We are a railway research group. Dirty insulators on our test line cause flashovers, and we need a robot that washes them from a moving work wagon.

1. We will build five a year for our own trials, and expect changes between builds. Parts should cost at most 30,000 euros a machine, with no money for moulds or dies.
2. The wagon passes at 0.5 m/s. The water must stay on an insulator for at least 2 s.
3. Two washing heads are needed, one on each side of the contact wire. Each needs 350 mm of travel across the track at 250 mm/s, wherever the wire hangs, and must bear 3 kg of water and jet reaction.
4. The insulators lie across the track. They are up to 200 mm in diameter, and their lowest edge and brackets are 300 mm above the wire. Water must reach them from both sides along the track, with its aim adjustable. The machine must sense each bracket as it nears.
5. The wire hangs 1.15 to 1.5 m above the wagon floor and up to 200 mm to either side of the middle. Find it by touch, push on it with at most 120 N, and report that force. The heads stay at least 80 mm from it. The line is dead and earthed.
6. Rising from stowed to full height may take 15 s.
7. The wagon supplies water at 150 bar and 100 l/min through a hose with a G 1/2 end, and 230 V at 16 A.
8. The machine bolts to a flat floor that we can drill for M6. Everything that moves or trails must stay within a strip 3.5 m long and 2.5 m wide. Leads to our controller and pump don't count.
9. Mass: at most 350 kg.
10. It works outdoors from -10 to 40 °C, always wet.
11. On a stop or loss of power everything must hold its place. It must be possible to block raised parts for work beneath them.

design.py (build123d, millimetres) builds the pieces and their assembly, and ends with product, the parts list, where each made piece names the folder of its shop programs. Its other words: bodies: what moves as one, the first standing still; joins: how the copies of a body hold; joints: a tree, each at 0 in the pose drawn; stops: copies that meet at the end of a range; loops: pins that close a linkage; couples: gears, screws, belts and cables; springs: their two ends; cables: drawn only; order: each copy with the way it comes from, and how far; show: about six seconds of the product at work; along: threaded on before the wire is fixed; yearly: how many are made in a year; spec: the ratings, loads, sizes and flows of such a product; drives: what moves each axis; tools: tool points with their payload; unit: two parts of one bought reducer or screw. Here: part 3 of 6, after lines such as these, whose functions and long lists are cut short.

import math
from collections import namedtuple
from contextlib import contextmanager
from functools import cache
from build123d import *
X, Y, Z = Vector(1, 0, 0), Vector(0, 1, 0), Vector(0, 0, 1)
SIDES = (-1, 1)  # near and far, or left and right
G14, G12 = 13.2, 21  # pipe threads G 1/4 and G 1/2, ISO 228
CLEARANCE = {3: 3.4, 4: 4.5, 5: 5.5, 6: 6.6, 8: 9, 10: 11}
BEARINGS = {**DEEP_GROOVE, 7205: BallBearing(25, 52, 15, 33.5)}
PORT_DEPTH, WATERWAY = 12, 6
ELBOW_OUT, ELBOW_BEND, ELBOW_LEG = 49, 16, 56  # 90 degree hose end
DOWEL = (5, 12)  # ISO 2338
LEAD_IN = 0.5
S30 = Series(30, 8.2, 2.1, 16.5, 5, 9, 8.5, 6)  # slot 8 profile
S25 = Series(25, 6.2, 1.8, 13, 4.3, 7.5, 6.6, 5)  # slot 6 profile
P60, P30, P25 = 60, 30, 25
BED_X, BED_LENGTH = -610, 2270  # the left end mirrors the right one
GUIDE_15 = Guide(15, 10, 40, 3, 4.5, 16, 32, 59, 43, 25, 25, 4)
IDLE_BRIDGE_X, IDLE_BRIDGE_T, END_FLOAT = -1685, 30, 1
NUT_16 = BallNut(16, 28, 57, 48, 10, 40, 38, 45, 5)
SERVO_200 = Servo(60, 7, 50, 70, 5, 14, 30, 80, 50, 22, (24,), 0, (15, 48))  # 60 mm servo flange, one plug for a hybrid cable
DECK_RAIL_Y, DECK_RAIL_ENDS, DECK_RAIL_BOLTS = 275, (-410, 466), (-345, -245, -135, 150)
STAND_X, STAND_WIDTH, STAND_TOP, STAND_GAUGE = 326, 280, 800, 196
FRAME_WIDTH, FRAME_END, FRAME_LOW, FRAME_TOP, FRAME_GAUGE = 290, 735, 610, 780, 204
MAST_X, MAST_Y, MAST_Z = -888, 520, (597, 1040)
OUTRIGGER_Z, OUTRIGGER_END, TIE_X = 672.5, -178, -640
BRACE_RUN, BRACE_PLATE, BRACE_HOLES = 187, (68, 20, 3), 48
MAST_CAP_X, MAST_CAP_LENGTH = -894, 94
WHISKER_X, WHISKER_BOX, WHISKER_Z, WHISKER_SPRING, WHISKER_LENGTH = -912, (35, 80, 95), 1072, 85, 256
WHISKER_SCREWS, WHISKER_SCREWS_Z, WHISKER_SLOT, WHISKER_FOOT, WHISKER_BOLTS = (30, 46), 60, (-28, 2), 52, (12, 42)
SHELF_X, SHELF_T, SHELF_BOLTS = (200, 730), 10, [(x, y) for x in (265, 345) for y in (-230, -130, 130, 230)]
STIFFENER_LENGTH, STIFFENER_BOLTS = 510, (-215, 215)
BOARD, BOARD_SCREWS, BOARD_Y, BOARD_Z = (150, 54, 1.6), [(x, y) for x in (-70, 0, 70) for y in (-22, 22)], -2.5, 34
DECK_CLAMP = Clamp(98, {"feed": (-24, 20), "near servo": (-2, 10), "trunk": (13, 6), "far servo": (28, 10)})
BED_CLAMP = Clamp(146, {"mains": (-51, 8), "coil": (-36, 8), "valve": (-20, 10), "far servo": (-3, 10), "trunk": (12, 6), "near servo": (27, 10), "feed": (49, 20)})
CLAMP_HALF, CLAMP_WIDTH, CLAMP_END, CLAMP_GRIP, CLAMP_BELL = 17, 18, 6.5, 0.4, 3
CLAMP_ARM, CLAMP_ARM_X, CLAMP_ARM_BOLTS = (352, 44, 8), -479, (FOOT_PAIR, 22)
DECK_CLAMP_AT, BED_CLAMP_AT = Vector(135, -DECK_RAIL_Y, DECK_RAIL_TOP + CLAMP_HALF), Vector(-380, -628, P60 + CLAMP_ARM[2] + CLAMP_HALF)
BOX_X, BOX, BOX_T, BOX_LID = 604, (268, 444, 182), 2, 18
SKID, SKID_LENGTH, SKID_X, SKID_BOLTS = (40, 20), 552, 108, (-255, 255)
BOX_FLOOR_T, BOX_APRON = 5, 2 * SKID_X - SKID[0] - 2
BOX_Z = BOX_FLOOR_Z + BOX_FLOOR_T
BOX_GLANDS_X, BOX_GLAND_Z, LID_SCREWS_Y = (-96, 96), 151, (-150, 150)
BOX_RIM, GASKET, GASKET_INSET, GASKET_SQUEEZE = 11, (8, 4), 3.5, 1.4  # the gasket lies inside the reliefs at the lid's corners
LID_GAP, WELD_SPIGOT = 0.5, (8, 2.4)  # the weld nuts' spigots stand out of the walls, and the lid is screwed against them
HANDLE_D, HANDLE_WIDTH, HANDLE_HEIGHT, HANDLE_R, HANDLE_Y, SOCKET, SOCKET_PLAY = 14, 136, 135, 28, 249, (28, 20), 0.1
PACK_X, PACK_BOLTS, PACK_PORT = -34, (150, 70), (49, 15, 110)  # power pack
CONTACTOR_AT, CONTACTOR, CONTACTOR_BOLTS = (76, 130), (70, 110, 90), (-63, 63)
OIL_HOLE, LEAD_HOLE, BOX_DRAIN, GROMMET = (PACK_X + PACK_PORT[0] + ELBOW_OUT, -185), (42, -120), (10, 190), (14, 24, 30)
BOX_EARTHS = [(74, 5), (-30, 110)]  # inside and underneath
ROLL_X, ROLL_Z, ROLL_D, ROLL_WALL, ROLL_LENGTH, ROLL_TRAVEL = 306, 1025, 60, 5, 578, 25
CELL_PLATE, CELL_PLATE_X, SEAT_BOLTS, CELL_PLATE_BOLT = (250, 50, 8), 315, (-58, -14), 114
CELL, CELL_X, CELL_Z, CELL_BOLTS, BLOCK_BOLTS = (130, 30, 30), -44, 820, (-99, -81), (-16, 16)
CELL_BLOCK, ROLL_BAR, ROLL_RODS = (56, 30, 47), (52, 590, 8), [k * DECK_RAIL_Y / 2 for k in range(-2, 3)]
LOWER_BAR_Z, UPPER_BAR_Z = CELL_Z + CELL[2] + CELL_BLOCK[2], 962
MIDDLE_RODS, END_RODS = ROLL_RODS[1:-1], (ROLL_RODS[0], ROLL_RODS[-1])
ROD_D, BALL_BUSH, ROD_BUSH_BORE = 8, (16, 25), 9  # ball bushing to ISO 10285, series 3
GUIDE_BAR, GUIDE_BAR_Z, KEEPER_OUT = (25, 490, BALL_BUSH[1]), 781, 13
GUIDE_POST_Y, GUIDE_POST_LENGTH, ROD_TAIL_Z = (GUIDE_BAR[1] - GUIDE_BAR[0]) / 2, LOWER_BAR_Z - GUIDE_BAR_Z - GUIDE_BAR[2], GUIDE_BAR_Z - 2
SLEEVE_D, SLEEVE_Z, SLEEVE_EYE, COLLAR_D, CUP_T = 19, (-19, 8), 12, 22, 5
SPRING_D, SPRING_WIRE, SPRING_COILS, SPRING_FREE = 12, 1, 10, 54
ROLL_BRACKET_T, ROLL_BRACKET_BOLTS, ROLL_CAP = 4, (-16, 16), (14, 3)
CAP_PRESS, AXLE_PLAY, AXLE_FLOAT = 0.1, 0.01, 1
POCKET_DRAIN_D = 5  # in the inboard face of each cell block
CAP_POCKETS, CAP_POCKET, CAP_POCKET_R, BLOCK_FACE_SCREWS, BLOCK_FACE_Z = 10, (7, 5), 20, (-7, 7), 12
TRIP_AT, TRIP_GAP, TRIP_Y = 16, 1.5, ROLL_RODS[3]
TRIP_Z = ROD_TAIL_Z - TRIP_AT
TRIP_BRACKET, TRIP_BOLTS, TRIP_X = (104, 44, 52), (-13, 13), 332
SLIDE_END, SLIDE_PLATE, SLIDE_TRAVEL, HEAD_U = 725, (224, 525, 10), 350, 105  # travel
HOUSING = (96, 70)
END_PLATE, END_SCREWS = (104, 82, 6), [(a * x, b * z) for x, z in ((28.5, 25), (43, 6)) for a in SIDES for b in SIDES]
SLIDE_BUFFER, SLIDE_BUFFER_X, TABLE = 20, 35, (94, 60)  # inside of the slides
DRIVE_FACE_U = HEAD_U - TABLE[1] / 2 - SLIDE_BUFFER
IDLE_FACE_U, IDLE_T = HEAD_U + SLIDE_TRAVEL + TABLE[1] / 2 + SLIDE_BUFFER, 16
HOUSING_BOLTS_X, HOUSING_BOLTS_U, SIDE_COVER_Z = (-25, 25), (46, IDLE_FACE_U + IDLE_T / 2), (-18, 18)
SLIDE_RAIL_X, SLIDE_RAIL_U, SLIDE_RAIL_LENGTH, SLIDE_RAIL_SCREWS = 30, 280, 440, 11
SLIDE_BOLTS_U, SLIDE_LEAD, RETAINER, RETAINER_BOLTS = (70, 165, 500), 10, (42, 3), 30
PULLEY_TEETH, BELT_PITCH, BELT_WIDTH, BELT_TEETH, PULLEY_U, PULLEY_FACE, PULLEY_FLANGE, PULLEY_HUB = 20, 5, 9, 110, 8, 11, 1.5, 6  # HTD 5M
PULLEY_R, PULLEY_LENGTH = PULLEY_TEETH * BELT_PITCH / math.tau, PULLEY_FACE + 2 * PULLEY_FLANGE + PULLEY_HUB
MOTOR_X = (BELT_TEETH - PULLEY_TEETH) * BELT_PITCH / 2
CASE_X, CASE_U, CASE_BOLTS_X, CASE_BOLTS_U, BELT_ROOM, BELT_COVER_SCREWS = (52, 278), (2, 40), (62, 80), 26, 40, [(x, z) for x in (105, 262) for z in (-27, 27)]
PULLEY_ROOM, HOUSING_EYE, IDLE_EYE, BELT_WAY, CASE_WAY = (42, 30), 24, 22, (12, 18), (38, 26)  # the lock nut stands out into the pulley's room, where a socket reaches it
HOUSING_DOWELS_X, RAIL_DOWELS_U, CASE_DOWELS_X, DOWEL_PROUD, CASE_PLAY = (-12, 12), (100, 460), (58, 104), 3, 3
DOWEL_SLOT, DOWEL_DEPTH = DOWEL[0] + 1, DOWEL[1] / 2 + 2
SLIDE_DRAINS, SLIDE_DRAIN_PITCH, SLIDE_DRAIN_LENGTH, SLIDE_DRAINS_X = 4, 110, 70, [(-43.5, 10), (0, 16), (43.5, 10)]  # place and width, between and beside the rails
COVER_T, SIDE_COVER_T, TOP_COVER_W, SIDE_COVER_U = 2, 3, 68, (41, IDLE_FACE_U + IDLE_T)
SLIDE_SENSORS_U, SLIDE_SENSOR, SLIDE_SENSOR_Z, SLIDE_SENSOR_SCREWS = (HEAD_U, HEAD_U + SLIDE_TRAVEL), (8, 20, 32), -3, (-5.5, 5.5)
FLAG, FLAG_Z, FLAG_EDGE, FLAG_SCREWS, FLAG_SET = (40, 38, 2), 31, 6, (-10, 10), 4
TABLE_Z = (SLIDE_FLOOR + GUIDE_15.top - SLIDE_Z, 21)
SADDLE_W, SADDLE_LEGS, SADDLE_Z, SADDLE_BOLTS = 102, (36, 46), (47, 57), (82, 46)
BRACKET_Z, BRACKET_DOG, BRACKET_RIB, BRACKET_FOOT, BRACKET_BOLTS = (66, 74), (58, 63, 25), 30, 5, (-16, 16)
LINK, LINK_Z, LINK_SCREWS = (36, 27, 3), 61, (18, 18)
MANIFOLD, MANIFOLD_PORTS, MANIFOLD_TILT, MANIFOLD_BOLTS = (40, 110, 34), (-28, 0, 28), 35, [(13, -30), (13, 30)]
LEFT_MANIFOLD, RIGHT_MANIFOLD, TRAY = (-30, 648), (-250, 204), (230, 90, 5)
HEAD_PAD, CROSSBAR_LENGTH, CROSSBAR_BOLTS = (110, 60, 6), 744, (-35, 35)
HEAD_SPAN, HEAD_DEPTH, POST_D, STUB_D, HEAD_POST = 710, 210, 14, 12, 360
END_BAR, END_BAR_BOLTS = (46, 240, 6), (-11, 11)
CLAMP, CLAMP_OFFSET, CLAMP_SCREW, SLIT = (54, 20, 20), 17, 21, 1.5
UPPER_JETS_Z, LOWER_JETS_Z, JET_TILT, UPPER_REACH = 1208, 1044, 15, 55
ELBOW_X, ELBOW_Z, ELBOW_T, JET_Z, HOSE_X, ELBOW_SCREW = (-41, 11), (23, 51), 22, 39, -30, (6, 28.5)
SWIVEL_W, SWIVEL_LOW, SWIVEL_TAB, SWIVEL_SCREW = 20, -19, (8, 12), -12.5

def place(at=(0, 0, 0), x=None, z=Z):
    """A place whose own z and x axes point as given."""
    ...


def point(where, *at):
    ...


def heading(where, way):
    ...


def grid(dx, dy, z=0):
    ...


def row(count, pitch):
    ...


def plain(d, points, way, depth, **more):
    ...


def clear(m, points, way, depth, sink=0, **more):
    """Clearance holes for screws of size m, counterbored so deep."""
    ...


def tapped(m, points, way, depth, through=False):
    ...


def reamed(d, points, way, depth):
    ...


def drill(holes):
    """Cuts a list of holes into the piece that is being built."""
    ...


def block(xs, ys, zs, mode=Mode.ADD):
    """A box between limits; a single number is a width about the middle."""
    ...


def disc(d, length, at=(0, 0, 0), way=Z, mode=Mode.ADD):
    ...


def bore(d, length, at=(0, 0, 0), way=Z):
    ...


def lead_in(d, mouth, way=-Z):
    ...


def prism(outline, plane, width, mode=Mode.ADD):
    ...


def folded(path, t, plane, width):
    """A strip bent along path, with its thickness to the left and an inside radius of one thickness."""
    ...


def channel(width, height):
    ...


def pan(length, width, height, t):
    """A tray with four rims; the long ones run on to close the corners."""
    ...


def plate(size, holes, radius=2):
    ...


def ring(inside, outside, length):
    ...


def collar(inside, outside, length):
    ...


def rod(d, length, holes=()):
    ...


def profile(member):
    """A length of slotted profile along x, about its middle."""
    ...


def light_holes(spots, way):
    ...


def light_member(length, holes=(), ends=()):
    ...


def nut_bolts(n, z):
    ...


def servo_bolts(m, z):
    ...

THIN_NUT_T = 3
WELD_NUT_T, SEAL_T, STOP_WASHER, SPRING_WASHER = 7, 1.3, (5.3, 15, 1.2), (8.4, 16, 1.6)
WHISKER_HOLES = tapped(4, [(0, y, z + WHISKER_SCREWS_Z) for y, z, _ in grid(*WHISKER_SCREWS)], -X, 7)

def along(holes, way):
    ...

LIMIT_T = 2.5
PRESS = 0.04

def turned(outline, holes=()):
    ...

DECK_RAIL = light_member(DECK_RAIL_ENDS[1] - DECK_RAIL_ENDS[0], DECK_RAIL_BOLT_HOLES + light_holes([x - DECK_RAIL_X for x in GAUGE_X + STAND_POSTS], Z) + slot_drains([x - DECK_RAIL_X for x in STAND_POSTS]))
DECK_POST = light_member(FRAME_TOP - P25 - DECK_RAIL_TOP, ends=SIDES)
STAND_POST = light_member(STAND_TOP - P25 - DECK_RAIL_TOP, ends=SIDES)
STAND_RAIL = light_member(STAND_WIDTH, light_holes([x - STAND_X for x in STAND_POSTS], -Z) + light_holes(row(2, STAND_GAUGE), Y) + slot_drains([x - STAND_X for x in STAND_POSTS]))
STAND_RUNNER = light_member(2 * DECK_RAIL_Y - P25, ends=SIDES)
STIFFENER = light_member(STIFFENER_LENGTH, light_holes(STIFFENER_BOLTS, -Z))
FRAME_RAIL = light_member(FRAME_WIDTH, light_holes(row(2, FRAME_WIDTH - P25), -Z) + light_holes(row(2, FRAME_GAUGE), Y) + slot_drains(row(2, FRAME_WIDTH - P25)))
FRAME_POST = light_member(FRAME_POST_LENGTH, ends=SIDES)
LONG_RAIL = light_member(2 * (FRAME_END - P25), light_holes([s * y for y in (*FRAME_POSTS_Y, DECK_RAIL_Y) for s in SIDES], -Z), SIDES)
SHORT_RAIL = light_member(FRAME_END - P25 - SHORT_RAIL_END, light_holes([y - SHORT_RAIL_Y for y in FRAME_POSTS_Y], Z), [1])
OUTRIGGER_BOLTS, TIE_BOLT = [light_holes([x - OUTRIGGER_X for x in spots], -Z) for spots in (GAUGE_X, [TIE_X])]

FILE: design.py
OUTRIGGER = light_member(OUTRIGGER_END - MAST_X - P25 / 2, OUTRIGGER_BOLTS + TIE_BOLT, [-1])
OUTRIGGER_TIE = light_member(2 * MAST_Y - P25, ends=SIDES)
MAST = light_member(MAST_Z[1] - MAST_Z[0], light_holes([OUTRIGGER_Z - sum(MAST_Z) / 2], Z), [1])
MAST_CAP = light_member(MAST_CAP_LENGTH, light_holes([MAST_X - MAST_CAP_X], -Z))
BRACE = light_member(BRACE_RUN * math.sqrt(2))
CROSSBAR = light_member(CROSSBAR_LENGTH, light_holes(CROSSBAR_BOLTS, -Z))


def make_deck_rail():
    return profile(DECK_RAIL)


def make_deck_post():
    return profile(DECK_POST)


def make_stand_post():
    return profile(STAND_POST)


def make_stand_rail():
    return profile(STAND_RAIL)


def make_stand_runner():
    return profile(STAND_RUNNER)


def make_stiffener():
    return profile(STIFFENER)


def make_frame_rail():
    return profile(FRAME_RAIL)


def make_frame_post():
    return profile(FRAME_POST)


def make_long_rail():
    return profile(LONG_RAIL)


def make_short_rail():
    return profile(SHORT_RAIL)


def make_outrigger():
    return profile(OUTRIGGER)


def make_outrigger_tie():
    return profile(OUTRIGGER_TIE)


def make_mast():
    return profile(MAST)


def make_mast_cap():
    return profile(MAST_CAP)


def make_crossbar():
    return profile(CROSSBAR)


def make_brace():
    half = BRACE.length / 2
    with BuildPart() as brace:
        add(profile(BRACE._replace(length=BRACE.length + 2 * P25)))
        prism([(-half + P25, -P25), (half - P25, -P25), (half + P25, P25), (-half - P25, P25)], Plane.XY, 2 * P25, Mode.INTERSECT)  # mitres
    return brace.part


BRACE_PLATE_HOLES = clear(5, [(x, 0, BRACE_PLATE[2]) for x in row(2, BRACE_HOLES)], -Z, BRACE_PLATE[2])


def make_brace_plate(holes=BRACE_PLATE_HOLES):
    return plate(BRACE_PLATE, holes, 5)


WHISKER_T, WHISKER_RISE = 3, WHISKER_Z - MAST_Z[1] - P25

WHISKER_BRACKET_HOLES = clear(5, [(x, 0, WHISKER_T) for x in WHISKER_BOLTS], -Z, WHISKER_T)


def make_whisker_bracket(holes=WHISKER_BRACKET_HOLES):
    with BuildPart() as bracket:
        folded([(0, WHISKER_RISE + WHISKER_BOX[2]), (0, 0), (WHISKER_FOOT, 0)], WHISKER_T, Plane.XZ, WHISKER_BOX[1] - 6)
        with BuildSketch(Plane.YZ):
            with Locations(*[(h.at.Y, h.at.Z + WHISKER_RISE + sum(WHISKER_SLOT) / 2) for h in WHISKER_HOLES]):
                SlotCenterToCenter(WHISKER_SLOT[1] - WHISKER_SLOT[0], CLEARANCE[4], rotation=90)  # set the whisker's height
        extrude(amount=WHISKER_T, mode=Mode.SUBTRACT)
        drill(holes)
    return bracket.part


def box_spots(spots, z, x=0):
    return [(x + a, b, z) for a, b in spots]


SKID_SPOTS = [(s * SKID_X, y) for s in SIDES for y in SKID_BOLTS]
SHELF_SCREWS = clear(5, box_spots(SHELF_BOLTS, SHELF_T, -BOX_X), -Z, SHELF_T)
SHELF_HOLES = SHELF_SCREWS + tapped(6, box_spots(SKID_SPOTS, SHELF_T), -Z, SHELF_T, True)
SHELF_HOLES += tapped(5, [(STAND_X - BOX_X + x, y, SHELF_T) for x in row(2, STAND_GAUGE) for y in STIFFENER_BOLTS], -Z, SHELF_T, True)


def make_shelf(holes=SHELF_HOLES):
    with BuildPart() as shelf:
        with BuildSketch() as plan:
            with Locations((sum(SHELF_X) / 2 - BOX_X, 0)):
                Rectangle(SHELF_X[1] - SHELF_X[0], STIFFENER_LENGTH)
            with Locations((-4, 0)):
                Rectangle(2 * (SHELF_X[1] - BOX_X + 4), SKID_LENGTH + 8)
            with Locations((4, 0)):
                Rectangle(156, 410, mode=Mode.SUBTRACT)  # way for hose and leads
            fillet(plan.vertices(), 5)
        extrude(amount=SHELF_T)
        drill(holes)
    return shelf.part


def clamp_holes(clamp):
    return clear(5, [(x, -CLAMP_HALF, CLAMP_WIDTH / 2) for x in row(2, clamp.length - 2 * CLAMP_END)], Y, CLAMP_HALF)


def clamp_half(clamp):
    """One of two halves, which part at y = 0."""
    with BuildPart() as half:
        block(clamp.length, (-CLAMP_HALF, 0), (0, CLAMP_WIDTH))
        for x, d in clamp.lines.values():
            bore(d - CLAMP_GRIP, CLAMP_WIDTH, (x, 0, 0))
        fillet(half.edges().filter_by(GeomType.CIRCLE), CLAMP_BELL)
        drill(clamp_holes(clamp))
    return half.part


def make_cable_clamp():
    return clamp_half(DECK_CLAMP)


def make_bed_clamp():
    return clamp_half(BED_CLAMP)


CLAMP_ARM_SCREWS = clear(6, [(BED_X - CLAMP_ARM_X + x, y, z) for x, y, z in grid(*CLAMP_ARM_BOLTS, CLAMP_ARM[2])], -Z, CLAMP_ARM[2])
CLAMP_ARM_HOLES = CLAMP_ARM_SCREWS + tapped(5, [(BED_CLAMP_AT.X - CLAMP_ARM_X + h.at.X, 0, CLAMP_ARM[2]) for h in clamp_holes(BED_CLAMP)], -Z, CLAMP_ARM[2], True)


def make_clamp_arm(holes=CLAMP_ARM_HOLES):
    return plate(CLAMP_ARM, holes, 10)


TRAY_BOLTS = clear(5, [(x, y, 0) for x in row(2, FRAME_GAUGE) for y in (-25, 25)], Z, TRAY[2])
MANIFOLD_TRAY_HOLES = TRAY_BOLTS + tapped(5, [(LEFT_MANIFOLD[0] + x, y, TRAY[2]) for x, y in MANIFOLD_BOLTS], -Z, TRAY[2], True)


def make_manifold_tray(holes=MANIFOLD_TRAY_HOLES):
    return plate(TRAY, holes, 4)


MANIFOLD_WAY = Vector(math.cos(math.radians(MANIFOLD_TILT)), 0, -math.sin(math.radians(MANIFOLD_TILT)))
MANIFOLD_KNEE, GALLERY_DEPTH = 10, 18
MANIFOLD_RUN = (MANIFOLD[2] - MANIFOLD_KNEE) * math.tan(math.radians(MANIFOLD_TILT))
MANIFOLD_SECTION = [(-MANIFOLD[0] / 2, 0), (MANIFOLD[0] / 2, 0), (MANIFOLD[0] / 2, MANIFOLD[2]), (MANIFOLD_RUN - MANIFOLD[0] / 2, MANIFOLD[2]), (-MANIFOLD[0] / 2, MANIFOLD_KNEE)]
MANIFOLD_FACE = Vector((MANIFOLD_RUN - MANIFOLD[0]) / 2, 0, (MANIFOLD[2] + MANIFOLD_KNEE) / 2)
GALLERY = MANIFOLD_FACE + MANIFOLD_WAY * GALLERY_DEPTH
MANIFOLD_OUTLETS = tapped(G14, [MANIFOLD_FACE + Y * y for y in MANIFOLD_PORTS], MANIFOLD_WAY, PORT_DEPTH)
MANIFOLD_ENDS = [h for s in SIDES for h in tapped(G14, [GALLERY + Y * s * MANIFOLD[1] / 2], Y * -s, PORT_DEPTH)]
MANIFOLD_SCREWS = clear(5, box_spots(MANIFOLD_BOLTS, MANIFOLD[2]), -Z, MANIFOLD[2])
MANIFOLD_HOLES = plain(8, [GALLERY - Y * MANIFOLD[1] / 2], Y, MANIFOLD[1]) + MANIFOLD_OUTLETS + MANIFOLD_ENDS + MANIFOLD_SCREWS


def make_manifold():
    with BuildPart() as manifold:
        prism(MANIFOLD_SECTION, Plane.XZ, MANIFOLD[1])
        drill(MANIFOLD_HOLES)
    return manifold.part


# ================================================================ made pieces: power pack box
SKID_HOLES = clear(6, [(y, 0, SKID[1] / 2) for y in SKID_BOLTS], -Z, SKID[1])
SKID_HOLES += plain(8, [(y, PACK_BOLTS[0] / 2 - PACK_X - SKID_X, SKID[1] / 2) for y in row(2, PACK_BOLTS[1])], -Z, 3, through=False)  # room for the screws' tips


def make_skid():
    with BuildPart() as skid:
        Box(SKID_LENGTH, *SKID)
        drill(SKID_HOLES)
    return skid.part


FLOOR_BOLTS = clear(6, box_spots(SKID_SPOTS, BOX_FLOOR_T), -Z, BOX_FLOOR_T)
BOX_FLOOR_HOLES = FLOOR_BOLTS + tapped(5, grid(*PACK_BOLTS, BOX_FLOOR_T), -Z, BOX_FLOOR_T, True)
BOX_FLOOR_HOLES = [h._replace(at=h.at + X * PACK_X) if h.thread else h for h in BOX_FLOOR_HOLES]
BOX_FLOOR_HOLES += tapped(4, [(CONTACTOR_AT[0], CONTACTOR_AT[1] + y, BOX_FLOOR_T) for y in CONTACTOR_BOLTS], -Z, BOX_FLOOR_T, True)
VALVE_GLAND_HOLE = plain(16.2, box_spots([LEAD_HOLE], 0), Z, BOX_FLOOR_T)
BOX_DRAIN_HOLE = tapped(12, box_spots([BOX_DRAIN], 0), Z, BOX_FLOOR_T, True)
BOX_FLOOR_HOLES += plain(GROMMET[1], box_spots([OIL_HOLE], BOX_FLOOR_T), -Z, BOX_FLOOR_T) + VALVE_GLAND_HOLE + BOX_DRAIN_HOLE + tapped(5, box_spots(BOX_EARTHS, BOX_FLOOR_T), -Z, BOX_FLOOR_T, True)


def make_box_floor(holes=BOX_FLOOR_HOLES):
    end, t = SKID_LENGTH / 2, BOX_FLOOR_T
    with BuildPart() as floor:
        block(BOX[0], 2 * (end - 2 * t), (0, t))
        folded([(t - end, 1 - SKID[1]), (t - end, 0), (end - t, 0), (end - t, 1 - SKID[1])], t, Plane.YZ, BOX_APRON)
        drill(holes)
    return floor.part


LID_SCREW_Z = BOX[2] - 9
BOX_GLAND_HOLES = plain(16.2, [(-BOX[1] / 2, BOX_GLAND_Z, BOX[0] / 2 - x) for x in BOX_GLANDS_X], X, BOX_T)
BOX_SIDE_HOLES = plain(WELD_SPIGOT[0] + 0.2, [(y, LID_SCREW_Z, 0) for y in LID_SCREWS_Y], Z, BOX_T)
TRIP_GLAND_HOLE = plain(12.2, [(TRIP_Y, TRIP_Z - BOX_Z, 0)], Z, BOX_T)
BOX_SHELL_HOLES = BOX_GLAND_HOLES + BOX_SIDE_HOLES + TRIP_GLAND_HOLE


def make_box_shell(holes=BOX_SHELL_HOLES):
    """Lies on its left side, with y up the box."""
    with BuildPart() as shell:
        folded(channel(BOX[1], BOX[0]), BOX_T, Plane.XZ.offset(-BOX[2] / 2), BOX[2])
        drill(holes)
    return shell.part


def make_box_side(holes=BOX_SIDE_HOLES):
    with BuildPart() as side:
        block(BOX[1] - 2 * BOX_T, (0, BOX[2]), (0, BOX_T))
        drill(holes)
    return side.part


def frame(inset, width, t):
    """A flat frame that lies so far inside the box's outline."""
    with BuildPart() as flat:
        with BuildSketch():
            RectangleRounded(BOX[0] - 2 * inset, BOX[1] - 2 * inset, BOX_T)
            RectangleRounded(BOX[0] - 2 * (inset + width), BOX[1] - 2 * (inset + width), BOX_T, mode=Mode.SUBTRACT)
        extrude(amount=t)
    return flat.part


def make_box_rim():
    return frame(BOX_T, BOX_RIM, BOX_T)


def make_lid_gasket():
    """Closed-cell EPDM sponge, drawn at its free thickness."""
    return frame(GASKET_INSET, *GASKET)


LID_RISE = GASKET[1] - GASKET_SQUEEZE
LID_WIDTH = BOX[0] + 2 * (BOX_T + LID_GAP)
BOX_LID_HOLES = [h for s in SIDES for h in clear(4, [(s * LID_WIDTH / 2, y, BOX_T + BOX[2] + LID_RISE - LID_SCREW_Z) for y in LID_SCREWS_Y], X * -s, BOX_T)]


def make_box_lid(holes=BOX_LID_HOLES):
    """Lies upside down: its top is z = 0."""
    with BuildPart() as lid:
        pan(LID_WIDTH, BOX[1] + 2 * (BOX_T + LID_GAP), BOX_LID + BOX_T, BOX_T)
        drill(holes)
    return lid.part


def make_handle():
    half = HANDLE_WIDTH / 2
    with BuildPart() as handle:
        with BuildLine(Plane.XZ):
            FilletPolyline((-half, 0), (-half, HANDLE_HEIGHT), (half, HANDLE_HEIGHT), (half, 0), radius=HANDLE_R)
        with BuildSketch():
            with Locations((-half, 0)):
                Circle(HANDLE_D / 2)
        sweep()
    return handle.part


def make_handle_socket():
    return collar(HANDLE_D + SOCKET_PLAY, *SOCKET)


def make_grommet():
    inside, groove, outside = [d / 2 for d in GROMMET]
    return turned([(inside, -2), (groove, -2), (groove + 0.8, 0), (groove, 0), (groove, BOX_FLOOR_T), (outside, BOX_FLOOR_T), (outside, BOX_FLOOR_T + 2), (inside, BOX_FLOOR_T + 2)])


# ================================================================ made pieces: contact roller
SEAT_Z = STAND_TOP + CELL_PLATE[2]
SEAT_T, SEAT_PAD, SEAT_STOP, STOP_TOP = 8, 36, (1, 12), CELL_Z + CELL[2] - SEAT_Z - 0.6
CELL_PLATE_SCREW = clear(5, [(ROLL_X - CELL_PLATE_X + CELL_PLATE_BOLT, 0, CELL_PLATE[2])], -Z, CELL_PLATE[2])
CELL_PLATE_HOLES = CELL_PLATE_SCREW + clear(5, [(ROLL_X - CELL_PLATE_X + x, 0, CELL_PLATE[2]) for x in SEAT_BOLTS], -Z, CELL_PLATE[2])


def make_cell_plate(holes=CELL_PLATE_HOLES):
    return plate(CELL_PLATE, holes)


SEAT_SCREWS = clear(5, [(x, 0, SEAT_T) for x in SEAT_BOLTS], -Z, SEAT_T, 5)
CELL_SEAT_HOLES = SEAT_SCREWS + tapped(5, [(x, 0, CELL_Z - SEAT_Z) for x in CELL_BOLTS], -Z, CELL_Z - SEAT_Z, True)


def make_cell_seat(holes=CELL_SEAT_HOLES):
    left, right = CELL_X - CELL[0] / 2, CELL_X + CELL[0] / 2
    with BuildPart() as seat:
        block((left, right + SEAT_STOP[1]), CELL[1], (0, SEAT_T))
        block((left, left + SEAT_PAD), CELL[1], (0, CELL_Z - SEAT_Z))
        block([right + x for x in SEAT_STOP], CELL[1], (0, STOP_TOP))  # overload stop
        drill(holes)
    return seat.part


BLOCK_FACE_HOLES = tapped(3, [(x, -CELL_BLOCK[1] / 2, BLOCK_FACE_Z) for x in BLOCK_FACE_SCREWS], Y, 9, True)  # screw holes that run into the rod's pocket
CELL_BLOCK_HOLES = clear(5, [(x, 0, CELL_BLOCK[2]) for x in BLOCK_BOLTS], -Z, CELL_BLOCK[2]) + BLOCK_FACE_HOLES
ROD_FOOT_Z = ROLL_BAR[2] + SLEEVE_Z[0]
ROD_POCKET = (SLEEVE_D + 1, ROLL_TRAVEL - ROD_FOOT_Z + STOP_WASHER[2] + 5)
POCKET_DRAIN_Z = CELL_BLOCK[2] - ROD_POCKET[1] + POCKET_DRAIN_D / 2 - 1  # it reaches 1 below the pocket's floor
CELL_BLOCK_HOLES += plain(POCKET_DRAIN_D, [(0, CELL_BLOCK[1] / 2, POCKET_DRAIN_Z)], -Y, (CELL_BLOCK[1] - ROD_POCKET[0]) / 2 + 1, through=False)


def make_cell_block(holes=CELL_BLOCK_HOLES):
    with BuildPart() as spacer:
        add(plate(CELL_BLOCK, holes, 1))
        bore(*ROD_POCKET, (0, 0, CELL_BLOCK[2]), -Z)  # its floor stops the end rod's screw
    return spacer.part


LOWER_BAR_SCREWS = clear(5, [(x, s * DECK_RAIL_Y, ROLL_BAR[2]) for x in BLOCK_BOLTS for s in SIDES], -Z, ROLL_BAR[2])
GUIDE_POST_SCREWS = clear(8, [(0, s * GUIDE_POST_Y, ROLL_BAR[2]) for s in SIDES], -Z, ROLL_BAR[2])
LOWER_BAR_HOLES = LOWER_BAR_SCREWS + GUIDE_POST_SCREWS + reamed(SLEEVE_D, [(0, y, ROLL_BAR[2]) for y in ROLL_RODS], -Z, ROLL_BAR[2])
UPPER_BAR_SCREWS = clear(5, [(0, y, ROLL_BAR[2]) for y in END_RODS], -Z, ROLL_BAR[2])
UPPER_BAR_HOLES = UPPER_BAR_SCREWS + reamed(ROD_D - PRESS, [(0, y, ROLL_BAR[2]) for y in MIDDLE_RODS], -Z, ROLL_BAR[2])  # the three bars are reamed in one jig
UPPER_BAR_HOLES += [h for s in SIDES for h in tapped(4, [(x, s * ROLL_BAR[1] / 2, ROLL_BAR[2] / 2) for x in ROLL_BRACKET_BOLTS], Y * -s, 10)]


def make_lower_bar(holes=LOWER_BAR_HOLES):
    return plate(ROLL_BAR, holes)


def make_upper_bar(holes=UPPER_BAR_HOLES):
    return plate(ROLL_BAR, holes)


GUIDE_BAR_SCREWS = clear(8, [(0, s * GUIDE_POST_Y, 0) for s in SIDES], Z, GUIDE_BAR[2])
KEEPER_HOLES = tapped(5, [(0, y + KEEPER_OUT, GUIDE_BAR[2]) for y in MIDDLE_RODS], -Z, GUIDE_BAR[2], True)  # a large washer above and one below keep each bushing
GUIDE_BAR_HOLES = GUIDE_BAR_SCREWS + KEEPER_HOLES + reamed(BALL_BUSH[0], [(0, y, GUIDE_BAR[2]) for y in MIDDLE_RODS], -Z, GUIDE_BAR[2])  # H7
GUIDE_POST_HOLES = tapped(8, [(0, 0, 0)], Z, 18) + tapped(8, [(0, 0, GUIDE_POST_LENGTH)], -Z, 18)


def make_guide_bar():
    with BuildPart() as bar:
        block(*GUIDE_BAR[:2], (0, GUIDE_BAR[2]))
        drill(GUIDE_BAR_HOLES)
    return bar.part


def make_guide_post():
    with BuildPart() as post:
        block(GUIDE_BAR[0], GUIDE_BAR[0], (0, GUIDE_POST_LENGTH))
        drill(GUIDE_POST_HOLES)
    return post.part


ROD_LENGTH, MIDDLE_ROD_LENGTH = UPPER_BAR_Z - LOWER_BAR_Z - ROD_FOOT_Z, UPPER_BAR_Z + ROLL_BAR[2] - ROD_TAIL_Z
MIDDLE_ROD_HOLES = tapped(5, [(0, 0, 0)], -Z, 10)
END_ROD_HOLES = MIDDLE_ROD_HOLES + tapped(5, [(0, 0, -ROD_LENGTH)], Z, 11)


def guide_rod(length, holes):
    with BuildPart() as shaft:
        disc(ROD_D, length, way=-Z)
        drill(holes)
    return shaft.part


def make_end_rod():
    return guide_rod(ROD_LENGTH, END_ROD_HOLES)


def make_middle_rod():
    return guide_rod(MIDDLE_ROD_LENGTH, MIDDLE_ROD_HOLES)


ROD_BUSH = (ROD_BUSH_BORE, BALL_BUSH[0] - 0.1, BALL_BUSH[1])


def make_rod_bush():
    return collar(*ROD_BUSH)


SLEEVE_R, BUSH_SEAT_Z = SLEEVE_D / 2 + PRESS / 2, SLEEVE_Z[1] - BALL_BUSH[1]
SLEEVE_SHANK = [(SLEEVE_R - LEAD_IN, SLEEVE_Z[0]), (SLEEVE_R, SLEEVE_Z[0] + LEAD_IN), (SLEEVE_R, 0), (COLLAR_D / 2, 0)]
SLEEVE_COLLAR = [(SLEEVE_D / 2, SLEEVE_Z[1]), (COLLAR_D / 2, 2)]
SLEEVE_BORE = [(BALL_BUSH[0] / 2 + LEAD_IN, SLEEVE_Z[1]), (BALL_BUSH[0] / 2, SLEEVE_Z[1] - LEAD_IN), (BALL_BUSH[0] / 2, BUSH_SEAT_Z), (SLEEVE_EYE / 2, BUSH_SEAT_Z)]  # seat of a ball bushing, H7
SPRING_CUP = [(SPRING_D / 2 + 1, -CUP_T), (COLLAR_D / 2 - 2, -2), (COLLAR_D / 2 - 2, 0)]
CUP_BORE = ROD_D + 0.2
SPRING_Z = LOWER_BAR_Z + ROLL_BAR[2] + SLEEVE_Z[1] + SPRING_WASHER[2]
SPRING_LENGTH = UPPER_BAR_Z - CUP_T - SPRING_Z


def make_bush_sleeve():
    return turned([*SLEEVE_SHANK, *SLEEVE_COLLAR[::-1], *SLEEVE_BORE, (SLEEVE_EYE / 2, SLEEVE_Z[0])])


def make_spring_cup():
    return turned([(CUP_BORE / 2, -CUP_T), *SPRING_CUP, (CUP_BORE / 2, 0)])


def make_roller_spring():
    return ring(SPRING_D - 2 * SPRING_WIRE, SPRING_D, SPRING_LENGTH)


BRACKET_DROP = ROLL_Z - UPPER_BAR_Z
ROLLER_AXLE_BOLT = clear(6, [(0, 0, ROLL_BRACKET_T)], -Z, ROLL_BRACKET_T)
ROLLER_BRACKET_SCREWS = clear(4, [(x, ROLL_BAR[2] / 2 - BRACKET_DROP, ROLL_BRACKET_T) for x in ROLL_BRACKET_BOLTS], -Z, ROLL_BRACKET_T)
ROLLER_BRACKET_HOLES = ROLLER_AXLE_BOLT + ROLLER_BRACKET_SCREWS


def make_roller_bracket(holes=ROLLER_BRACKET_HOLES):
    foot, top, low = ROLL_BAR[0] / 2 + 3, 12, -BRACKET_DROP - 2
    with BuildPart() as bracket:
        with BuildSketch():
            Circle(top)
            Polygon((-foot, low), (foot, low), (foot, low + 12), (top, 0), (-top, 0), (-foot, low + 12), align=None)
            with BuildSketch(mode=Mode.SUBTRACT) as window:
                Polygon((6 - foot, low + 12), (foot - 6, low + 12), (top - 1, -15), (1 - top, -15), align=None)
                fillet(window.vertices(), 2)
        extrude(amount=ROLL_BRACKET_T)
        drill(holes)
    return bracket.part


TUBE_R, SEAT_R = ROLL_D / 2 - ROLL_WALL, ROLL_D / 2 - ROLL_WALL + 1
TUBE_SEAT = [(SEAT_R + LEAD_IN, 0), (SEAT_R, LEAD_IN), (SEAT_R, ROLL_CAP[0] + 1), (TUBE_R, ROLL_CAP[0] + 1)]  # bored for a cap


def make_roller_tube():
    return turned([(ROLL_D / 2, 0), *TUBE_SEAT, *[(r, ROLL_LENGTH - z) for r, z in TUBE_SEAT[::-1]], (ROLL_D / 2, ROLL_LENGTH)])


CAP_R, CAP_SEAT_R = SEAT_R + PRESS, BEARINGS[6000].outside / 2 - CAP_PRESS / 2
ROLLER_CAP = [(10, 0), (10, ROLL_CAP[1]), (ROLL_D / 2 - LEAD_IN, ROLL_CAP[1]), (ROLL_D / 2, ROLL_CAP[1] - LEAD_IN), (ROLL_D / 2, 0), (CAP_R, 0), (CAP_R, 1 - ROLL_CAP[0]), (CAP_R - 1, -ROLL_CAP[0]),
              (CAP_SEAT_R + LEAD_IN, -ROLL_CAP[0]), (CAP_SEAT_R, LEAD_IN - ROLL_CAP[0]), (CAP_SEAT_R, 0)]  # seat of a 6000


ROLLER_CAP_HOLES = plain(CAP_POCKET[0], [spot.position + Z * ROLL_CAP[1] for spot in PolarLocations(CAP_POCKET_R, CAP_POCKETS)], -Z, CAP_POCKET[1], through=False)


def make_roller_cap():
    return turned(ROLLER_CAP, ROLLER_CAP_HOLES)


TRIP_SCREWS = clear(5, [(STAND_X + STAND_GAUGE / 2 - TRIP_X, y, 0) for y in TRIP_BOLTS], Z, LIMIT_T)
TRIP_BRACKET_HOLES = TRIP_SCREWS + plain(12.5, [(0, 0, STAND_TOP + LIMIT_T - TRIP_Z)], X, LIMIT_T)


def make_trip_bracket(holes=TRIP_BRACKET_HOLES):
    """Lies upside down: its top is z = 0."""
    with BuildPart() as bracket:
        folded([(0, TRIP_BRACKET[2]), (0, 0), (TRIP_BRACKET[0], 0)], LIMIT_T, Plane.XZ, TRIP_BRACKET[1])
        drill(holes)
    return bracket.part


AXLE_HALF, AXLE_SHOULDER, AXLE_JOURNAL_R = ROLL_BAR[1] / 2, ROLL_LENGTH / 2 - BEARINGS[6000].width - AXLE_FLOAT, (BEARINGS[6000].bore - AXLE_PLAY) / 2
AXLE_END = [(7, AXLE_SHOULDER), (AXLE_JOURNAL_R, AXLE_SHOULDER), (AXLE_JOURNAL_R, AXLE_HALF - LEAD_IN), (AXLE_JOURNAL_R - LEAD_IN, AXLE_HALF), (0, AXLE_HALF)]
ROLLER_AXLE = [(r, -z) for r, z in AXLE_END[::-1]] + AXLE_END
ROLLER_AXLE_HOLES = [h for s in SIDES for h in tapped(6, [(0, 0, s * AXLE_HALF)], Z * -s, 14)]


def make_roller_axle():
    return turned(ROLLER_AXLE, ROLLER_AXLE_HOLES)


# ================================================================ made pieces: head slides
SLIDE_PLATE_BOLTS = [(x, u) for x in row(2, FRAME_GAUGE) for u in SLIDE_BOLTS_U]
HOUSING_BOLTS = [(x, u) for x in HOUSING_BOLTS_X for u in HOUSING_BOLTS_U]
CASE_BOLTS = [(x, CASE_BOLTS_U) for x in CASE_BOLTS_X]
HOUSING_DOWELS = [(x, u) for x in HOUSING_DOWELS_X for u in HOUSING_BOLTS_U]
# One rail is pushed against two dowels and the other follows the table; the belt case slides along two more, to tension the belt.
EDGE_DOWELS = [((GUIDE_15.width + DOWEL[0]) / 2 - SLIDE_RAIL_X, u) for u in RAIL_DOWELS_U] + [(x, CASE_U[1] + DOWEL[0] / 2) for x in CASE_DOWELS_X]
SLIDE_PLATE_HOLES = clear(5, box_spots(SLIDE_PLATE_BOLTS + HOUSING_BOLTS, SLIDE_PLATE[2]), -Z, SLIDE_PLATE[2]) + plain(5 + CASE_PLAY, box_spots(CASE_BOLTS, SLIDE_PLATE[2]), -Z, SLIDE_PLATE[2])
SLIDE_PLATE_HOLES += reamed(DOWEL[0], box_spots(HOUSING_DOWELS + EDGE_DOWELS, SLIDE_PLATE[2]), -Z, SLIDE_PLATE[2])
SLIDE_PLATE_HOLES += tapped(3, [(s * SLIDE_RAIL_X, SLIDE_RAIL_U + u, SLIDE_PLATE[2]) for s in SIDES for u in row(SLIDE_RAIL_SCREWS, GUIDE_15.pitch)], -Z, SLIDE_PLATE[2], True)


def make_slide_plate(holes=SLIDE_PLATE_HOLES):
    with BuildPart() as base:
        block(SLIDE_PLATE[0], (0, SLIDE_PLATE[1]), (0, SLIDE_PLATE[2]))
        fillet(base.edges().filter_by(Axis.Z), 2)
        with BuildSketch():
            for x, width in SLIDE_DRAINS_X:
                with Locations(*[(x, SLIDE_RAIL_U + u) for u in row(SLIDE_DRAINS, SLIDE_DRAIN_PITCH)]):
                    SlotOverall(SLIDE_DRAIN_LENGTH, width, rotation=90)
        extrude(amount=SLIDE_PLATE[2], mode=Mode.SUBTRACT)
        drill(holes)
    return base.part


def housing_taps(u, face, way):
    """Holes that both bearing housings have. In these and the belt case, z = -u and y is up."""
    holes = [h for s in SIDES for h in tapped(5, [(x, s * HOUSING[1] / 2, -u) for x in HOUSING_BOLTS_X], Y * -s, 11)]
    holes += [h for s in SIDES for h in plain(DOWEL[0], [(HOUSING_DOWELS_X[0], s * HOUSING[1] / 2, -u)], Y * -s, DOWEL_DEPTH, through=False, ream=True)]
    holes += [h for s in SIDES for h in tapped(4, [(s * HOUSING[0] / 2, y, -u) for y in SIDE_COVER_Z], X * -s, 8)]
    return holes + tapped(6, [(s * SLIDE_BUFFER_X, 0, -face) for s in SIDES], way, 16 if way.Z < 0 else 13, way.Z < 0)


def dowel_slot_at(u, side):
    return Vector(HOUSING_DOWELS_X[1], side * HOUSING[1] / 2, -u)


def dowel_slots(u):
    """One in each face that a housing can stand on."""
    for s in SIDES:
        with BuildSketch(Plane(dowel_slot_at(u, s), X, Y * s)) as slot:
            SlotOverall(DOWEL_SLOT, DOWEL[0])
        extrude(slot.sketch, DOWEL_DEPTH, dir=Y * -s, mode=Mode.SUBTRACT)


PULLEY_SCREW_U = PULLEY_U + PULLEY_LENGTH - PULLEY_HUB / 2


def key_hole(x, way, wall):
    """The way to a pulley's set screw; a screw shuts it."""
    return tapped(6, [(x, 0, -PULLEY_SCREW_U)], way, 12)[0]._replace(depth=wall + 1)


HOUSING_KEY_HOLE, CASE_KEY_HOLE = key_hole(-HOUSING[0] / 2, X, (HOUSING[0] - PULLEY_ROOM[0]) / 2), key_hole(CASE_X[1], -X, CASE_X[1] - MOTOR_X - SERVO_200.pilot / 2)
DRIVE_HOUSING_HOLES = housing_taps(HOUSING_BOLTS_U[0], DRIVE_FACE_U, Z) + tapped(4, box_spots(END_SCREWS, -END_PLATE[2]), -Z, 8)
DRIVE_HOUSING_HOLES += tapped(3, grid(RETAINER_BOLTS, RETAINER_BOLTS, -DRIVE_FACE_U), Z, 7) + [HOUSING_KEY_HOLE]
IDLE_BACK_U, IDLE_SEAT = IDLE_FACE_U + IDLE_T, BEARINGS[6000].width + 2 * END_FLOAT
IDLE_HOUSING_HOLES = housing_taps(HOUSING_BOLTS_U[1], IDLE_FACE_U, -Z) + tapped(3, grid(RETAINER_BOLTS, RETAINER_BOLTS, -IDLE_BACK_U), Z, 7)


def make_drive_housing(holes=DRIVE_HOUSING_HOLES):
    front, seat = -END_PLATE[2], 2 * BEARINGS[6001].width
    with BuildPart() as housing:
        block(*HOUSING, (-DRIVE_FACE_U, front))
        bore(*PULLEY_ROOM, (0, 0, front), -Z)
        for s in SIDES:  # ways for the belt
            block((0, HOUSING[0]), (s * BELT_WAY[0], s * BELT_ROOM / 2), (front - BELT_WAY[1], front), Mode.SUBTRACT)
        bore(HOUSING_EYE, DRIVE_FACE_U, way=-Z)
        bore(BEARINGS[6001].outside, seat, (0, 0, -DRIVE_FACE_U))  # seat of two 6001, H7
        lead_in(BEARINGS[6001].outside, (0, 0, -DRIVE_FACE_U), Z)
        dowel_slots(HOUSING_BOLTS_U[0])
        drill(holes)
    return housing.part


def make_idle_housing(holes=IDLE_HOUSING_HOLES):
    with BuildPart() as housing:
        block(*HOUSING, (-IDLE_BACK_U, -IDLE_FACE_U))
        bore(IDLE_EYE, IDLE_T, (0, 0, -IDLE_BACK_U))
        bore(BEARINGS[6000].outside, IDLE_SEAT, (0, 0, -IDLE_BACK_U))  # seat of the floating 6000, H7
        lead_in(BEARINGS[6000].outside, (0, 0, -IDLE_BACK_U), Z)
        dowel_slots(HOUSING_BOLTS_U[1])
        drill(holes)
    return housing.part


RETAINER_SCREWS = clear(3, grid(RETAINER_BOLTS, RETAINER_BOLTS, RETAINER[1]), -Z, RETAINER[1])
BEARING_RETAINER_HOLES = RETAINER_SCREWS + plain(23, [(0, 0, RETAINER[1])], -Z, RETAINER[1])


def make_bearing_retainer(holes=BEARING_RETAINER_HOLES):
    return plate((RETAINER[0], *RETAINER), holes, 4)


BELT_CASE_HOLES = tapped(4, box_spots(BELT_COVER_SCREWS, -CASE_U[0]), -Z, 8) + tapped(5, [(MOTOR_X + x, y, z) for x, y, z in servo_bolts(SERVO_200, -CASE_U[1])], Z, 11)
BELT_CASE_HOLES += [h for s in SIDES for h in tapped(5, [(x, s * HOUSING[1] / 2, -u) for x, u in CASE_BOLTS], Y * -s, 11, False)] + [CASE_KEY_HOLE]


def make_belt_case(holes=BELT_CASE_HOLES):
    with BuildPart() as case:
        block(CASE_X, HOUSING[1], (-CASE_U[1], -CASE_U[0]))
        block((0, MOTOR_X), CASE_WAY[0], (-CASE_WAY[1], 0), Mode.SUBTRACT)
        bore(SERVO_200.pilot, CASE_U[1], (MOTOR_X, 0, 0), -Z)  # pilot of a 60 mm servo flange
        lead_in(SERVO_200.pilot, (MOTOR_X, 0, -CASE_U[1]), Z)
        drill(holes)
    return case.part


BELT_COVER_HOLES = clear(4, box_spots(BELT_COVER_SCREWS, CASE_U[0], -sum(CASE_X) / 2), -Z, CASE_U[0])
END_PLATE_RISE = (END_PLATE[1] - HOUSING[1]) / 2
END_PLATE_HOLES = clear(4, [(x, y - END_PLATE_RISE, END_PLATE[2]) for x, y in END_SCREWS], -Z, END_PLATE[2])


def make_belt_cover(holes=BELT_COVER_HOLES):
    return plate((CASE_X[1] - CASE_X[0], HOUSING[1], CASE_U[0]), holes, 1)


def make_end_plate(holes=END_PLATE_HOLES):
    return plate(END_PLATE, holes, 1)

TOP_COVER_U = (END_PLATE[2] + SIDE_COVER_U[1]) / 2
TOP_COVER_HOLES = clear(5, [(x, u - TOP_COVER_U, COVER_T) for x, u in HOUSING_BOLTS], -Z, COVER_T)
SIDE_COVER_BOLTS = [(u, z) for u in HOUSING_BOLTS_U for z in SIDE_COVER_Z]
SIDE_COVER_HOLES = clear(4, box_spots(SIDE_COVER_BOLTS, SIDE_COVER_T), -Z, SIDE_COVER_T)
SIDE_COVER_HOLES += tapped(3, [(u + du, SLIDE_SENSOR_Z, SIDE_COVER_T) for u in SLIDE_SENSORS_U for du in SLIDE_SENSOR_SCREWS], -Z, SIDE_COVER_T, True)


def make_top_cover(holes=TOP_COVER_HOLES):
    return plate((TOP_COVER_W, SIDE_COVER_U[1] - END_PLATE[2], COVER_T), holes, 1)


def make_side_cover(holes=SIDE_COVER_HOLES):
    with BuildPart() as cover:
        block(SIDE_COVER_U, HOUSING[1], (0, SIDE_COVER_T))
        drill(holes)
    return cover.part


TABLE_SCREWS = clear(3, [(s * SLIDE_RAIL_X + x, y, z) for s in SIDES for x, y, z in grid(GUIDE_15.holes_y, GUIDE_15.holes_x, TABLE_Z[1])], -Z, TABLE_Z[1] - TABLE_Z[0], 3.3)
SLIDE_TABLE_HOLES = TABLE_SCREWS + tapped(4, grid(*SADDLE_BOLTS, TABLE_Z[1]), -Z, 11) + tapped(5, [(x, TABLE[1] / 2, z) for x, z, _ in nut_bolts(NUT_16, 0)], -Y, 11)


def make_slide_table(holes=SLIDE_TABLE_HOLES):
    with BuildPart() as table:
        block(*TABLE, TABLE_Z)
        bore(NUT_16.body, TABLE[1], (0, -TABLE[1] / 2, 0), Y)
        lead_in(NUT_16.body, (0, TABLE[1] / 2, 0), -Y)
        drill(holes)
    return table.part


def link_taps(z):
    return [h for s in SIDES for h in tapped(3, [(x, s * TABLE[1] / 2, z) for x in row(2, LINK_SCREWS[0])], Y * -s, 7)]


SADDLE_SCREWS = clear(4, grid(*SADDLE_BOLTS, SADDLE_Z[1]), -Z, SADDLE_Z[1] - TABLE_Z[1], 5)
SADDLE_HOLES = SADDLE_SCREWS + tapped(5, [(0, y, SADDLE_Z[1]) for y in BRACKET_BOLTS], -Z, SADDLE_Z[1] - SADDLE_Z[0], True) + link_taps(LINK_Z - LINK_SCREWS[1] / 2)


def make_saddle(holes=SADDLE_HOLES):
    with BuildPart() as saddle:
        block(SADDLE_W, TABLE[1], SADDLE_Z)
        for s in SIDES:
            block([s * x for x in SADDLE_LEGS], TABLE[1], (TABLE_Z[1], SADDLE_Z[0]))
        drill(holes)
    return saddle.part


BRACKET_SCREWS = clear(5, [(0, y, BRACKET_Z[1]) for y in BRACKET_BOLTS], -Z, BRACKET_Z[1] - SADDLE_Z[1], 5.5)
HEAD_BRACKET_HOLES = BRACKET_SCREWS + tapped(5, [(x, 0, BRACKET_Z[1]) for x in CROSSBAR_BOLTS], -Z, BRACKET_Z[1] - BRACKET_Z[0], True) + link_taps(LINK_Z + LINK_SCREWS[1] / 2)
FLAG_TAPS = tapped(4, [(BRACKET_DOG[1], y, FLAG_Z) for y in FLAG_SCREWS], -X, BRACKET_DOG[1] - BRACKET_DOG[0], True)
HEAD_BRACKET_HOLES += FLAG_TAPS


def make_head_bracket(holes=HEAD_BRACKET_HOLES):
    with BuildPart() as bracket:
        block((-SADDLE_W / 2, BRACKET_DOG[1]), TABLE[1], BRACKET_Z)
        block((-SADDLE_W / 2, BRACKET_FOOT - SADDLE_W / 2), TABLE[1], (SADDLE_Z[1], BRACKET_Z[0]))
        block(BRACKET_RIB, TABLE[1], (SADDLE_Z[1], BRACKET_Z[0]))
        block(BRACKET_DOG[:2], TABLE[1], (BRACKET_DOG[2], BRACKET_Z[0]))  # carries the sensor flag
        drill(holes)
    return bracket.part


def make_sensor_flag():
    """Hangs from its slots, which lie on y = 0."""
    with BuildPart() as flag:
        with BuildSketch():
            with Locations((0, FLAG_EDGE - FLAG[1] / 2)):
                RectangleRounded(*FLAG[:2], 2)
            with Locations(*[(x, 0) for x in FLAG_SCREWS]):
                SlotCenterToCenter(2 * FLAG_SET, CLEARANCE[4], mode=Mode.SUBTRACT)
        extrude(amount=FLAG[2])
    return flag.part


LINK_PLATE_HOLES = clear(3, grid(*LINK_SCREWS, LINK[2]), -Z, LINK[2])
HEAD_PAD_HOLES = clear(5, [(x, 0, HEAD_PAD[2]) for x in CROSSBAR_BOLTS], -Z, HEAD_PAD[2])


def make_link_plate(holes=LINK_PLATE_HOLES):
    return plate(LINK, holes, 1)


def make_head_pad(holes=HEAD_PAD_HOLES):
    return plate(HEAD_PAD, holes)


# ================================================================ made pieces: heads
END_BAR_SCREWS = clear(5, [(x, 0, 0) for x in END_BAR_BOLTS], Z, END_BAR[2])
POST_SCREWS = clear(8, [(0, y, 0) for y in row(2, HEAD_DEPTH)], Z, END_BAR[2])
END_BAR_HOLES = END_BAR_SCREWS + POST_SCREWS
HEAD_POST_HOLES = tapped(8, [(0, 0, 0)], Z, 17)
SHORT_STUB, LONG_STUB = [reach + CLAMP[1] / 2 + ELBOW_T / 2 + SWIVEL_TAB[0] for reach in (UPPER_REACH, HEAD_DEPTH / 2)]


def make_end_bar(holes=END_BAR_HOLES):
    return plate(END_BAR, holes, 4)


def make_head_post():
    return rod(POST_D, HEAD_POST, HEAD_POST_HOLES)


def make_short_stub():
    return rod(STUB_D, SHORT_STUB)


def make_long_stub():
    return rod(STUB_D, LONG_STUB)


def pinch(at, way, across, sink):
    """A clamp screw: clear in the first jaw, tapped in the second."""
    jaw = (across - SLIT) / 2
    return clear(4, [at], way, jaw, sink) + tapped(4, [Vector(at) + way * (across - jaw)], way, jaw, True)


POST_BORE, CLAMP_BORE = POST_D + 0.02, STUB_D + 0.02
POST_PINCH, STUB_PINCH = pinch((-CLAMP_SCREW, -CLAMP[1] / 2, 0), Y, CLAMP[1], 4), pinch((CLAMP_SCREW, 0, CLAMP[2] / 2), -Z, CLAMP[2], 4)
CROSS_CLAMP_HOLES = POST_PINCH + STUB_PINCH + reamed(POST_BORE, [(-CLAMP_OFFSET / 2, 0, CLAMP[2] / 2)], -Z, CLAMP[2]) + reamed(CLAMP_BORE, [(CLAMP_OFFSET / 2, -CLAMP[1] / 2, 0)], Y, CLAMP[1])


def make_cross_clamp():
    with BuildPart() as clamp:
        Box(*CLAMP)
        block((-CLAMP[0] / 2, -CLAMP_OFFSET / 2), SLIT, CLAMP[2], Mode.SUBTRACT)
        block((CLAMP_OFFSET / 2, CLAMP[0] / 2), CLAMP[1], SLIT, Mode.SUBTRACT)
        drill(CROSS_CLAMP_HOLES)
    return clamp.part


SWIVEL_Y = (-ELBOW_T / 2, ELBOW_T / 2 + SWIVEL_TAB[0])
SWIVEL_PINCH = pinch((SWIVEL_W / 2, sum(SWIVEL_Y) / 2, SWIVEL_SCREW), -X, SWIVEL_W, 4)
SWIVEL_CLAMP_HOLES = SWIVEL_PINCH + reamed(CLAMP_BORE, [(0, SWIVEL_Y[1], 0)], -Y, SWIVEL_Y[1] - SWIVEL_Y[0])
SWIVEL_CLAMP_HOLES += tapped(4, [(s * ELBOW_SCREW[0], SWIVEL_Y[1], ELBOW_SCREW[1]) for s in SIDES], -Y, SWIVEL_TAB[0], True)


def make_swivel_clamp(holes=SWIVEL_CLAMP_HOLES, slit=SLIT):
    with BuildPart() as clamp:
        block(SWIVEL_W, SWIVEL_Y, (SWIVEL_LOW, ELBOW_Z[0]))
        block(SWIVEL_W, (ELBOW_T / 2, SWIVEL_Y[1]), (ELBOW_Z[0], ELBOW_Z[0] + SWIVEL_TAB[1]))
        if slit:
            block(slit, SWIVEL_Y, (SWIVEL_LOW, 0), Mode.SUBTRACT)
        drill(holes)
    return clamp.part


JET_PORT, HOSE_PORT = tapped(G14, [(ELBOW_X[1], 0, JET_Z)], -X, PORT_DEPTH), tapped(G14, [(HOSE_X, 0, ELBOW_Z[0])], Z, PORT_DEPTH)  # G 1/4
ELBOW_BLOCK_HOLES = plain(WATERWAY, [(ELBOW_X[1], 0, JET_Z)], -X, ELBOW_X[1] - HOSE_X, through=False) + JET_PORT + HOSE_PORT
ELBOW_BLOCK_HOLES += clear(4, [(-ELBOW_SCREW[0], -ELBOW_T / 2, ELBOW_SCREW[1])], Y, ELBOW_T)


def make_elbow_block(holes=ELBOW_BLOCK_HOLES):
    with BuildPart() as elbow:
        block(ELBOW_X, ELBOW_T, ELBOW_Z)
        fillet(elbow.edges().filter_by(Axis.Y), 1)
        drill(holes)
    return elbow.part


BOARD_HOLES = plain(3.2, box_spots(BOARD_SCREWS, BOARD[2]), -Z, BOARD[2], screw=3)


def make_interface_board():
    with BuildPart() as board:
        block(BOARD[0], BOARD[1], (0, BOARD[2]))
        drill(BOARD_HOLES)
    return board.part


# ================================================================ placing the copies, in the order of assembly
places, bodies, joins, steps = {}, {}, [], [[]]
in_hand = ["bed"]  # the body that is being built
SCREW_NAMES = {"cap": "Cap screw", "button": "Button screw", "sunk": "Countersunk screw", "set": "Set screw"}
NUT_NAMES = {S30: "Hammer nut 8", S25: "Hammer nut 6"}


def on(body):
    in_hand[0] = body


def copy_of(piece, where, body=None):
    places.setdefault(piece, []).append(where)
    name = f"{piece}-{len(places[piece])}"
    bodies.setdefault(body or in_hand[0], []).append(name)
    return name


def step(names, way, travel=100, **how):
    """way: where the copies come from, or their moves from their place outward."""
    route = {"path": [list(move) for move in way]} if isinstance(way, list) else {"from": list(way), "travel": travel} if way else {}
    steps[-1].append({"put": list(names), **route, **how})
    return names


def put(piece, where, way=Z, travel=100, body=None, **how):
    return step([copy_of(piece, where, body)], way, travel, **how)[0]


def put_all(piece, wheres, way=Z, travel=100):
    return step([copy_of(piece, where) for where in wheres], way, travel)


def put_unit(parts, way=Z, travel=100):
    """The parts of one bought unit: (piece, place) or (piece, place, body)."""
    return step([copy_of(*part) for part in parts], way, travel)


@contextmanager
def group(name, way=Z, travel=100):
    steps.append([])
    yield
    inner = steps.pop()
    steps[-1].append({"group": name, "steps": inner})
    step(["@" + name], way, travel)


def join(kind, first, *others):
    joins.extend([first, other, kind] for other in others)


def screws(m, length, seats, way, head="cap", first=None, **how):
    """Screws that go in along way until their heads lie on the seats."""
    names = [copy_of(f"{SCREW_NAMES[head]} M{m}x{length}", place(seat, z=-way)) for seat in seats]
    return step(names, [-way * (length + 8), first] if first else -way, length + 2, **how)


def bolt(where, holes, length, head="cap", **how):
    """A screw in each of these holes of the piece that lies at where."""
    names = []
    for way in {tuple(h.way): h.way for h in holes}.values():
        seats = [point(where, h.at + h.way * (h.sink[1] if h.sink else 0)) for h in along(holes, way)]
        names += screws(holes[0].screw, length, seats, heading(where, way), head, **how)
    return names


def bolt_rail(where, holes, length, blocks, shift):
    """The screws under the blocks go in last, with the blocks pushed aside."""
    spots = [places[name.rpartition("-")[0]][int(name.rpartition("-")[2]) - 1].position for name in blocks]
    hidden = [h for h in holes if any((point(where, h.at) - spot).length < 0.45 * shift.length for spot in spots)]
    bolt(where, [h for h in holes if h not in hidden], length)
    bolt(where, hidden, length, aside={name: list(shift) for name in blocks})


def slot_nuts(where, holes, series, groove):
    """A hammer nut behind each hole, in a groove that runs that way; it drops in and turns a quarter."""
    for h in holes:
        out = -heading(where, h.way)
        at = point(where, h.at + h.way * (h.depth + series.lip))
        put(f"{NUT_NAMES[series]} M{h.screw}", place(at, groove, out), out, 15, turn={"at": list(at), "axis": list(out), "angle": 90})


def in_ports(piece, where, ports):
    """Screws a fitting into each port, and gives their places."""
    spots = [place(point(where, h.at), z=-heading(where, h.way)) for h in ports]
    for spot in spots:
        put(piece, spot, heading(spot, Z), 15)
    return spots


def hose_elbow(where, port, way):
    """Screws an elbow into the port with its ferrule pointing that way, and gives the place of the ferrule's mouth."""
    spot = place(point(where, port.at), way, -heading(where, port.way))
    put("Hose elbow", spot, heading(spot, Z), 15)
    return place(point(spot, ELBOW_LEG, 0, ELBOW_OUT), z=way)


def through_wall(piece, where, holes):
    """Puts a gland or socket through each hole and a lock nut behind it, and gives their places."""
    spots = in_ports(piece, where, holes)
    for spot, h in zip(spots, holes):
        put(f"Gland nut M{int(h.d)}", spot * Pos(0, 0, -h.depth - THIN_NUT_T), -heading(spot, Z), 15)
    return spots
